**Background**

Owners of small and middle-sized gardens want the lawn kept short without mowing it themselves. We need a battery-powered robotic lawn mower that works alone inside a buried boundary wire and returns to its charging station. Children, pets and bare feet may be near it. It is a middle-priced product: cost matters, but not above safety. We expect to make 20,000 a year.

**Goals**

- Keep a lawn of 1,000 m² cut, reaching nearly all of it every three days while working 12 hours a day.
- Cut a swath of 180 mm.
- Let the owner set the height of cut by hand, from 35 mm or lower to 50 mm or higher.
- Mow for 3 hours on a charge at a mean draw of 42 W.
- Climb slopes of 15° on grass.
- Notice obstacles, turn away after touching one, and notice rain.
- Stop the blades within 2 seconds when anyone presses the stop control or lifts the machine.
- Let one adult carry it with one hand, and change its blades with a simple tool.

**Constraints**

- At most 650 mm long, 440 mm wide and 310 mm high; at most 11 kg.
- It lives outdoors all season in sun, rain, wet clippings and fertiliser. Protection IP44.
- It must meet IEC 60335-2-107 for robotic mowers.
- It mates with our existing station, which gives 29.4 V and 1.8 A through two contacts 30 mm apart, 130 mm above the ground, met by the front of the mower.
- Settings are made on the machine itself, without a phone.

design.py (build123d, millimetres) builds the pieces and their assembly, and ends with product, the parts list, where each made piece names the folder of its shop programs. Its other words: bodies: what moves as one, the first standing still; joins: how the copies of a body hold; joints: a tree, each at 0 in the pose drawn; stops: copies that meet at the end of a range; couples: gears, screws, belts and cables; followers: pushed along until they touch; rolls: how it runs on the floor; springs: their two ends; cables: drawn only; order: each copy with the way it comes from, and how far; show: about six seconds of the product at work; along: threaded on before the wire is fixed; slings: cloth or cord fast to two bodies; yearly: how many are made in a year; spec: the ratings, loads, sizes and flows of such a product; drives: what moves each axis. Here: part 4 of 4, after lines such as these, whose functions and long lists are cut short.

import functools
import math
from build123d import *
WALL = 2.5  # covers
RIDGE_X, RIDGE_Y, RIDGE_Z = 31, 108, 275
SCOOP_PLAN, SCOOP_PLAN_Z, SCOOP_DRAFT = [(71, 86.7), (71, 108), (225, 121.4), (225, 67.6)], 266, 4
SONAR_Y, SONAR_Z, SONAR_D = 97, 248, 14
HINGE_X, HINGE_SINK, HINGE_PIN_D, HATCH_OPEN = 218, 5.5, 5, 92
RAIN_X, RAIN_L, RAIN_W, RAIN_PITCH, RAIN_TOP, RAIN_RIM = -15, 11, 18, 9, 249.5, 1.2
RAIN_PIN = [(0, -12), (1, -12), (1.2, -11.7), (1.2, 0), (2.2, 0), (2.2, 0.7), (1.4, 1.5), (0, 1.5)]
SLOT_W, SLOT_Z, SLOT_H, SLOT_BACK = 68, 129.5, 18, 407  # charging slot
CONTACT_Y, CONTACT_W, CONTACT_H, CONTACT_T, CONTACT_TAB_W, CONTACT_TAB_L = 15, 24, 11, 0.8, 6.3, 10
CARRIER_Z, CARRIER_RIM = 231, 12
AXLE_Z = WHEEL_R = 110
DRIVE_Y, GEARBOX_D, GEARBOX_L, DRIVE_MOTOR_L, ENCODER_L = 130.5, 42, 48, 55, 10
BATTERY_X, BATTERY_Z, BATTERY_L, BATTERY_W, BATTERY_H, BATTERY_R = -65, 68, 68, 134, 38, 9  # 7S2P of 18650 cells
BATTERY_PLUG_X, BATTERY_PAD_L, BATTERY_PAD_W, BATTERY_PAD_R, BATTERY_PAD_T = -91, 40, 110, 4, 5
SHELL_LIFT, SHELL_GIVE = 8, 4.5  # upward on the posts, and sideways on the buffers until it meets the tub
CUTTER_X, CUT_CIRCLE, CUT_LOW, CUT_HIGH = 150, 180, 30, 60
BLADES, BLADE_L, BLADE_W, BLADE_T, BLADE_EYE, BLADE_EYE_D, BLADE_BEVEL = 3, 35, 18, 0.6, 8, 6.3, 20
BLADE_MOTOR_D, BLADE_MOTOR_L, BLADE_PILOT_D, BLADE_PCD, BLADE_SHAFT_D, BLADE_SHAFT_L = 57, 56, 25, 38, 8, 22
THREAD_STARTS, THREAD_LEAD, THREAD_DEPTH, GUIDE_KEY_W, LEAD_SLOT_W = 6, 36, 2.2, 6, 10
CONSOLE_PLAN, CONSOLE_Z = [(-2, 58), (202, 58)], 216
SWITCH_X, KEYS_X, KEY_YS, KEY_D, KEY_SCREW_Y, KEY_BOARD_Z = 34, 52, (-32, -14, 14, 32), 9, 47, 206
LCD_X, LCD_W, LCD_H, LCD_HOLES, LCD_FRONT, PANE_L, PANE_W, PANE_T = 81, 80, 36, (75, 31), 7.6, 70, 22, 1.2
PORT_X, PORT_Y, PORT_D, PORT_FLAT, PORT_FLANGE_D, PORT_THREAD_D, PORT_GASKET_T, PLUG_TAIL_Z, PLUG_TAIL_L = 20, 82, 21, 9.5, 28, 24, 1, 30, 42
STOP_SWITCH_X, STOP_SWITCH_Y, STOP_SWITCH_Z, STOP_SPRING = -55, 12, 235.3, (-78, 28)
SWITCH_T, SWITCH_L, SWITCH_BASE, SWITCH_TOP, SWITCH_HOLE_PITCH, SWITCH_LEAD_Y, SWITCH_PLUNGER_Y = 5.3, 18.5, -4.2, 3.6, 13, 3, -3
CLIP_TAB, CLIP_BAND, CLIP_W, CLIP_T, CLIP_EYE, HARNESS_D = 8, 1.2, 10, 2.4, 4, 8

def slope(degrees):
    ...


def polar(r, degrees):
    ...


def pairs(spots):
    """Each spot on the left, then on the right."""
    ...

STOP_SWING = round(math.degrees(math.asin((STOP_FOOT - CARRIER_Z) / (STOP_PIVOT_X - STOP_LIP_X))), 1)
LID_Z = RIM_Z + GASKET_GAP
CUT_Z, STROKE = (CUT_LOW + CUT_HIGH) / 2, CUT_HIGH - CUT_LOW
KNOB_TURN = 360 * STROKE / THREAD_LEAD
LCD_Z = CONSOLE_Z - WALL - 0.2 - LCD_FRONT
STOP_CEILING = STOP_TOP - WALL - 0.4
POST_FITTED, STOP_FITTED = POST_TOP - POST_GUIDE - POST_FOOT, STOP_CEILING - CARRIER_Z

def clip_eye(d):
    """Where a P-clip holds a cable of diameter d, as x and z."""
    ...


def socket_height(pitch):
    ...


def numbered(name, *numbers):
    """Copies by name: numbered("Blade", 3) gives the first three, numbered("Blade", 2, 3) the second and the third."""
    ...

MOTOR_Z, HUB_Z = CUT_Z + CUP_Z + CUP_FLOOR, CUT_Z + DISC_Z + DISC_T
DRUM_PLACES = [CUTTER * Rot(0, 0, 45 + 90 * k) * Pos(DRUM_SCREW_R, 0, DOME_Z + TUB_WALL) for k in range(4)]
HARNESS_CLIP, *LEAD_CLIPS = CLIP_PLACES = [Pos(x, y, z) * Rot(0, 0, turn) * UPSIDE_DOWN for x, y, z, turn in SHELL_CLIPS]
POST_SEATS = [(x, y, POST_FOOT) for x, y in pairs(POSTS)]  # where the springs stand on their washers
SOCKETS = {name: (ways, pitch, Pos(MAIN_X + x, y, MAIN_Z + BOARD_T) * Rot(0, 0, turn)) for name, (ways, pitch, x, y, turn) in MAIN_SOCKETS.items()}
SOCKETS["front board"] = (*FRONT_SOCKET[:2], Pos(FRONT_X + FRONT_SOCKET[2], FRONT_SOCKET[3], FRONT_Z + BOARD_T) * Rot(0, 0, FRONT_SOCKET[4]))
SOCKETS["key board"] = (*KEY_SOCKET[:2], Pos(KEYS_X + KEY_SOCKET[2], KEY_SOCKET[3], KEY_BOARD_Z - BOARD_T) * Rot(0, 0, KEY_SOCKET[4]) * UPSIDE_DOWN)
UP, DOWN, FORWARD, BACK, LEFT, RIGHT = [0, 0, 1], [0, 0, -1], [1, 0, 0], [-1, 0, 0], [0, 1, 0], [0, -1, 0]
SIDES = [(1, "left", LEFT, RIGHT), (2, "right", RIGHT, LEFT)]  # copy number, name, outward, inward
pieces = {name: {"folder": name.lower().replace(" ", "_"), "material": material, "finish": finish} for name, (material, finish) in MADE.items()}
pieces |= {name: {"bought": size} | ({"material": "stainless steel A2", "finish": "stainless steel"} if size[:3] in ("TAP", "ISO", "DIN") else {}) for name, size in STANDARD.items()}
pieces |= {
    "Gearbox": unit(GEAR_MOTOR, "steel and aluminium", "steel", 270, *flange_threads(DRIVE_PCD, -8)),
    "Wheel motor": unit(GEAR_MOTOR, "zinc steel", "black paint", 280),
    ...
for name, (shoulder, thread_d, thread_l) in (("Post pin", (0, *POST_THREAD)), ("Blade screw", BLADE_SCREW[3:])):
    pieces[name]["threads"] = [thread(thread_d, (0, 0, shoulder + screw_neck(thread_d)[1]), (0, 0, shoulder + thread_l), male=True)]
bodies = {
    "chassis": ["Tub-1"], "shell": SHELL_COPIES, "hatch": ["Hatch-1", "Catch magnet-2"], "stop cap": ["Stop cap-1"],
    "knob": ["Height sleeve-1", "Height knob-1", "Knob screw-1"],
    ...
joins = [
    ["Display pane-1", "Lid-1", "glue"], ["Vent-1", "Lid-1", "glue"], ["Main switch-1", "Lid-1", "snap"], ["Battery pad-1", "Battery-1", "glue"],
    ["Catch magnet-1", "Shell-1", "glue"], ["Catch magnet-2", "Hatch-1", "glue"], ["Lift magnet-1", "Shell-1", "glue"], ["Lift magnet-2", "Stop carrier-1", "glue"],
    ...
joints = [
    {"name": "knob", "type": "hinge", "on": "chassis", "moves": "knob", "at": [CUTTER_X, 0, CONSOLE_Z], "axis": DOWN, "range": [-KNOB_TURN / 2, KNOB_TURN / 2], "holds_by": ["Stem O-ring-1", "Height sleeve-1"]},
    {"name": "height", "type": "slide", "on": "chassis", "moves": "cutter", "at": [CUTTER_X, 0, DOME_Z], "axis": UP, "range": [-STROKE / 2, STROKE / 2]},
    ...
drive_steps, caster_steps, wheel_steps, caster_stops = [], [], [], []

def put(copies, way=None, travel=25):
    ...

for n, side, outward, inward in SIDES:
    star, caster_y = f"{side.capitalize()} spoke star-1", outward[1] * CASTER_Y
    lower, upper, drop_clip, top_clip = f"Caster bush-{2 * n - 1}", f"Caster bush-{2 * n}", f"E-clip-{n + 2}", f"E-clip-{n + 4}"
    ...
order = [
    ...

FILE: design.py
    put("Harness plug-1", UP, 50),  # on its loop, while the shell is held above
    put("@shell", UP, 130), put(numbered("Post spring", 4), DOWN, 150), put(numbered("Post washer", 4), DOWN, 110), put(numbered("E-clip", 7, 10), FORWARD, 14),
    *wheel_steps,
    {"group": "battery", "steps": [put("Battery-1"), put("Battery pad-1", UP)]},
    put("@battery", DOWN, 50), put("Cover gasket-1", DOWN), put("Battery cover-1", DOWN), put(numbered("Cover screw", 6), DOWN, 35),
    put("Blade hub-1", DOWN), put("Hub washer-1", DOWN), put("Hub screw-1", DOWN), put("Set screw-1", FORWARD, 40), put("Blade shield-1", DOWN, 30), put(numbered("Shield screw", 4), DOWN, 30),
    {"group": "disc", "steps": [put("Blade disc-1"), put(numbered("Blade insert", BLADES), DOWN)]},
    put("@disc", DOWN), put(numbered("Disc screw", BLADES), DOWN), put(numbered("Blade", BLADES), DOWN), put(numbered("Blade screw", BLADES), DOWN),
]


def lead(d, colour, *way):
    """A cable through corner points, each bend rounded to 3.2 diameters. A body's name stands before the points that it carries."""
    points, body = [], "chassis"
    for item in way:
        if isinstance(item, str):
            body = item
        else:
            points.append((body, Vector(item)))
    runs = [(b - a).normalized() for (_, a), (_, b) in zip(points, points[1:])]
    through = [(*points[0], runs[0])]
    for (body, p), before, after in zip(points[1:], runs, runs[1:]):
        reach = 3.2 * d * slope(before.get_angle(after) / 2)
        through += [(body, p - before * reach, before), (body, p + after * reach, after)] if reach > 0.1 else [(body, p, after)]
    through.append((*points[-1], runs[-1]))
    return {"d": d, "finish": f"{colour} rubber", "through": [[body, [round(v, 2) for v in p], [round(v, 3) for v in run]] for body, p, run in through]}


def plug(name, z, pin=0):
    """The last two points of a cable that comes down from height z into a plug, `pin` pitches from its middle."""
    _, pitch, place = SOCKETS[name]
    p = (place * Pos(pin * pitch, 0, socket_height(pitch))).position
    return (p.X, p.Y, z), tuple(p)


def through_clip(place, d=CLIP_EYE, side=0):
    reach, height = clip_eye(d)
    return [tuple((place * Pos(reach + side, y, height)).position) for y in (16, 0, -16)]


HARNESS_RUN, SONAR_RUN = through_clip(HARNESS_CLIP, HARNESS_D), through_clip(LEAD_CLIPS[0])


def branch(y, z, x):
    """The first two points of a lead that leaves the harness's sealed end at y, z from its middle and runs back to x."""
    start = Vector(HARNESS_RUN[-1]) + Vector(0, y, z)
    return "shell", tuple(start), (x, start.Y, start.Z)


def from_port(x, y, z):
    """The first two points of a lead that hangs from the harness's socket down to z."""
    return (PORT_X + x, PORT_Y + y, LID_Z + WALL - 14), (PORT_X + x, PORT_Y + y, z)


# Rails
#   BAT  25.2 V (29.4 V full), 10 A: the pack, through its protection board, the 10 A fuse and the main switch; red and black leads of 0.75 mm2, and a white one for its thermistor
#   VM   25.2 V, 8 A: BAT through the relay. The controller precharges it through a resistor before the relay closes, and measures it to find a welded contact
#   5 V  1 A: TPS5430 from BAT or the dock, for the gate drivers, the encoders, the blade motor's Hall sensors and the display; fused at 0.2 A for the ultrasonic heads
#   3.3 V 0.5 A: AMS1117 from 5 V, for the STM32, the radio, the tilt and shell sensors, the stop latch, the key board and the front board
#   CHG  29.4 V, 1.8 A: the two contacts in the bumper, through a 3 A fuse, a MOSFET and a diode to the pack; the controller closes it from 0 to 45 C until the pack is full
# Loads and inputs
#   wheel motors, limited to 2 A (6 N m): one DRV8871 each; motor and encoder share a 6-core cable to "left wheel" and "right wheel"
#   blade motor, held to 3 A (0.2 N m) and cut by a comparator at 4 A: three MOSFET half bridges; three cores of 0.75 mm2 to "blade", its Hall sensors to "blade sensors"
#   stop switches: two loops of 5 V, 4 mA at most. Either one clears a latch that drops the relay and lays a brake resistor across VM, without software; it is set again from the keys
#   shell: a three-axis Hall sensor under each of its magnets, on the front board and the main board, reads a lift (4 mm) and a collision (2 mm) with its direction
#   casters: a Hall sensor beside each stem reads its drop; these, the front shell sensor and the boundary coils by an 8-core cable to "front"; keys and display: I2C, 4-core cables
#   ultrasonic heads, rain pins, stop switches and charging contacts: one 14-core harness, clipped in the shell, with a loop to its plug on the lid; from there to "shell" and "charger"
LOOM_Z = LID_Z - 7  # the leads run across at this height
PACK_PLUG_Z = BATTERY_Z + BATTERY_H + socket_height(3.96)
TAIL_Z = LID_Z + WALL + PLUG_TAIL_Z
cables = [
    # A loop lets the pack be drawn out of its bay and unplugged from below
    *[lead(2, colour, (BATTERY_PLUG_X, 3.96 * pin, PACK_PLUG_Z), (BATTERY_PLUG_X, 3.96 * pin, 131), (-110, 28 + 3.96 * pin, 131), (-110, 28 + 3.96 * pin, LOOM_Z), *plug("battery", LOOM_Z, pin))
      for pin, colour in ((-1, "red"), (0, "white"), (1, "black"))],
    *[lead(4, "grey", (12, (DRIVE_Y - GEARBOX_L - DRIVE_MOTOR_L - ENCODER_L) * y, AXLE_Z), (12, 4.5 * y, AXLE_Z), (48, 4.5 * y, AXLE_Z), (48, 70 * y, AXLE_Z), (48, 70 * y, LOOM_Z - 2),
           *plug(f"{side} wheel", LOOM_Z - 2)) for _, side, (_, y, _), _ in SIDES],
    *[lead(d, "black", "cutter", (CUTTER_X + 18, y, MOTOR_Z + BLADE_MOTOR_L), (CUTTER_X + 18, y, 188), (CUTTER_X - 16, y, 188), "chassis", (CUTTER_X - 16, y, 148), (98, y, 148), *way)
      for d, y, way in ((5, -2, [(85, -8, 172), *plug("blade", 172)]), (3, 3, [(80, 3, LOOM_Z), *plug("blade sensors", LOOM_Z)]))],
    lead(3.4, "grey", *plug("front board", LID_Z - 2.1)[::-1], (262, 0, LID_Z - 2.1), (240, 20, 140), *through_clip(DRUM_PLACES[0])[::-1], (CUTTER_X, 80, 137), *through_clip(DRUM_PLACES[1])[::-1],
         (82, 38, LOOM_Z), *plug("front", LOOM_Z)),
    # Loops let the lid be lifted 80 mm and unplugged
    *[lead(2, "red", (SWITCH_X, 3.5 + 7 * pin, CONSOLE_Z - 20), (SWITCH_X, 3.5 + 7 * pin, LOOM_Z - 4), (-25 - 3 * pin, -90 + 4 * pin, LOOM_Z), (-55 + 3 * pin, -90 + 4 * pin, LOOM_Z), *plug("main switch", LOOM_Z, pin))
      for pin in (-0.5, 0.5)],
    lead(3.4, "grey", *plug("key board", 183)[::-1], (92, 23, 183), (92, 50, 183), *plug("keys", 183)),
    lead(3.4, "grey", (LCD_X + 5, -8.5, LCD_Z - 6), (LCD_X + 5, -40, LCD_Z - 6), (10, -46, 188), (10, -46, LOOM_Z + 2), *plug("display", LOOM_Z + 2)),
    lead(5, "grey", *from_port(0, -3, 138), (-55, 90, 138), (-55, 60, LOOM_Z + 1), *plug("shell", LOOM_Z + 1)),
    *[lead(2, colour, *from_port(0, 5 + 3 * pin, 144), (-70, 98 + 3 * pin, 144), (-90 - 3 * pin, 60, LOOM_Z), *plug("charger", LOOM_Z, -pin)) for pin, colour in ((-0.5, "red"), (0.5, "black"))],
    # The harness's loop lets the shell float, and be held 130 mm above its place
    lead(HARNESS_D, "black", (PORT_X + PLUG_TAIL_L, PORT_Y, TAIL_Z), (145, PORT_Y, TAIL_Z), "shell", (145, *HARNESS_RUN[0][1:]), *HARNESS_RUN),
    lead(3, "black", *branch(-1.2, 2.2, 0), (0, SONAR_Y, SONAR_Z), (SCOOP_PLAN[0][0] - 14.5, SONAR_Y, SONAR_Z)),
    lead(3, "black", *branch(-2.4, -0.6, 10), (SONAR_RUN[0][0], 95, SONAR_RUN[0][2]), *SONAR_RUN[:2], (SONAR_RUN[0][0], -SONAR_Y - 2, SONAR_RUN[0][2]),
         (35, -SONAR_Y, SONAR_Z), (SCOOP_PLAN[0][0] - 14.5, -SONAR_Y, SONAR_Z)),
    *[lead(1.5, "blue", *branch(0.5 - 1.4 * pin, pin - 0.3, RAIN_X), (RAIN_X, 85, 212 + 2 * pin), (RAIN_X, RAIN_PITCH * pin, 212 + 2 * pin), (RAIN_X, RAIN_PITCH * pin, RAIN_TOP + RAIN_PIN[0][1])) for pin in (0.5, -0.5)],
    *[lead(1.5, "yellow", *branch(*polar(2.9, 70 - 31 * k), STOP_SWITCH_X), (STOP_SWITCH_X, 90, 213 - 2 * k), (STOP_SWITCH_X, y, 213 - 2 * k), (STOP_SWITCH_X, y, STOP_SWITCH_Z + SWITCH_BASE))
      for k, y in enumerate(y + j * SWITCH_LEAD_Y for y in (STOP_SWITCH_Y, -STOP_SWITCH_Y) for j in (1, -1))],
    *[lead(2, colour, *branch(2 * pin - 0.3, -2.7, 17 - 2 * pin), (17 - 2 * pin, 72 - 2 * pin, 229), (100, 72 - 2 * pin, 229), *[p for place in LEAD_CLIPS[1:] for p in through_clip(place, side=2 * pin)],
           (387, y, 180), (387, y, SLOT_Z), (SLOT_BACK - CONTACT_T - CONTACT_TAB_L, y, SLOT_Z))
      for y, pin, colour in ((CONTACT_Y + CONTACT_W / 2, -0.5, "red"), (-CONTACT_Y - CONTACT_W / 2, 0.5, "black"))],
]

product = {
    "name": "Robotic lawn mower, 180 mm cut",
    "yearly": 20000,
    "pieces": pieces,
    "bodies": bodies,
    "joins": joins,
    "joints": joints,
    "stops": [
        {"joint": "height", "at": -STROKE / 2, "between": ["Motor cup-1", "Drum-1"]}, {"joint": "height", "at": STROKE / 2, "between": ["Motor cup-1", "Height sleeve-1"]},
        {"joint": "shell lift", "at": 0, "between": ["Buffer-1", "Tub-1"]}, {"joint": "shell lift", "at": SHELL_LIFT, "between": ["Post washer-1", "Tub-1"]}, *caster_stops,
        {"joint": "hatch", "at": 0, "between": ["Hatch-1", "Shell-1"]}, {"joint": "hatch", "at": HATCH_OPEN, "between": ["Hatch-1", "Shell-1"]},
        {"joint": "stop", "at": 0, "between": ["Stop cap-1", "Shell-1"]}, {"joint": "stop", "at": STOP_SWING, "between": ["Stop cap-1", "Stop carrier-1"]},
    ],
    "couples": [{"follows": "height", "drive": "knob", "ratio": THREAD_LEAD / 360, "starts": THREAD_STARTS, "between": ["Motor cup-1", "Height sleeve-1"]}],
    "followers": [{"joint": f"{side} switch plunger", "between": [f"Switch plunger-{n}", "Stop cap-1"], "toward": -1} for n, side, *_ in SIDES],
    "springs": [
        *[{"copy": f"Post spring-{k}", "from": ["shell", [x, y, z]], "to": ["chassis", [x, y, z + POST_FITTED]]} for k, (x, y, z) in enumerate(POST_SEATS, 1)],
        *[{"copy": f"Stop spring-{k}", "from": ["shell", [x, y, CARRIER_Z]], "to": ["stop cap", [x, y, STOP_CEILING]]} for k, (x, y) in enumerate(pairs([STOP_SPRING]), 1)],
    ],
    "cables": cables,
    "slings": [["Bellows-1", "chassis", "cutter"]],  # a rubber bellows, clamped to both; it folds, and carries nothing
    "drives": [
        *[{"joint": f"{side} wheel", "by": [f"Gearbox-{n}", f"Wheel shaft-{n}"], "rated": 4.5, "peak": 6, "speed": 210} for n, side, *_ in SIDES],
        {"joint": "disc", "by": ["Blade motor-1", "Blade shaft-1"], "rated": 0.19, "peak": 0.2, "speed": 18000},
    ],
    "rolls": {"along": FORWARD, "wheels": [wheel for n, side, *_ in SIDES for wheel in ([f"{side} wheel", f"Tyre-{n}"], [f"{side} caster wheel", f"Caster wheel-{n}"])]},
    "order": order,
    "show": [
        {"move": {"hatch": HATCH_OPEN}, "seconds": 0.8}, {"move": {"knob": -KNOB_TURN / 2}, "seconds": 0.8}, {"move": {"hatch": 0}, "seconds": 0.6},
        {"move": {"roll": 700, "disc": 2880}, "seconds": 3, "steady": True}, {"move": {"stop": STOP_SWING}, "seconds": 0.4}, {"move": {"stop": 0}, "seconds": 0.4},
    ],
    "spec": {"size": [578, 393, RIDGE_Z], "grams": 9200, "volts": 25.2, "watts": 42, "run_hours": 3, "ip": 44},
}
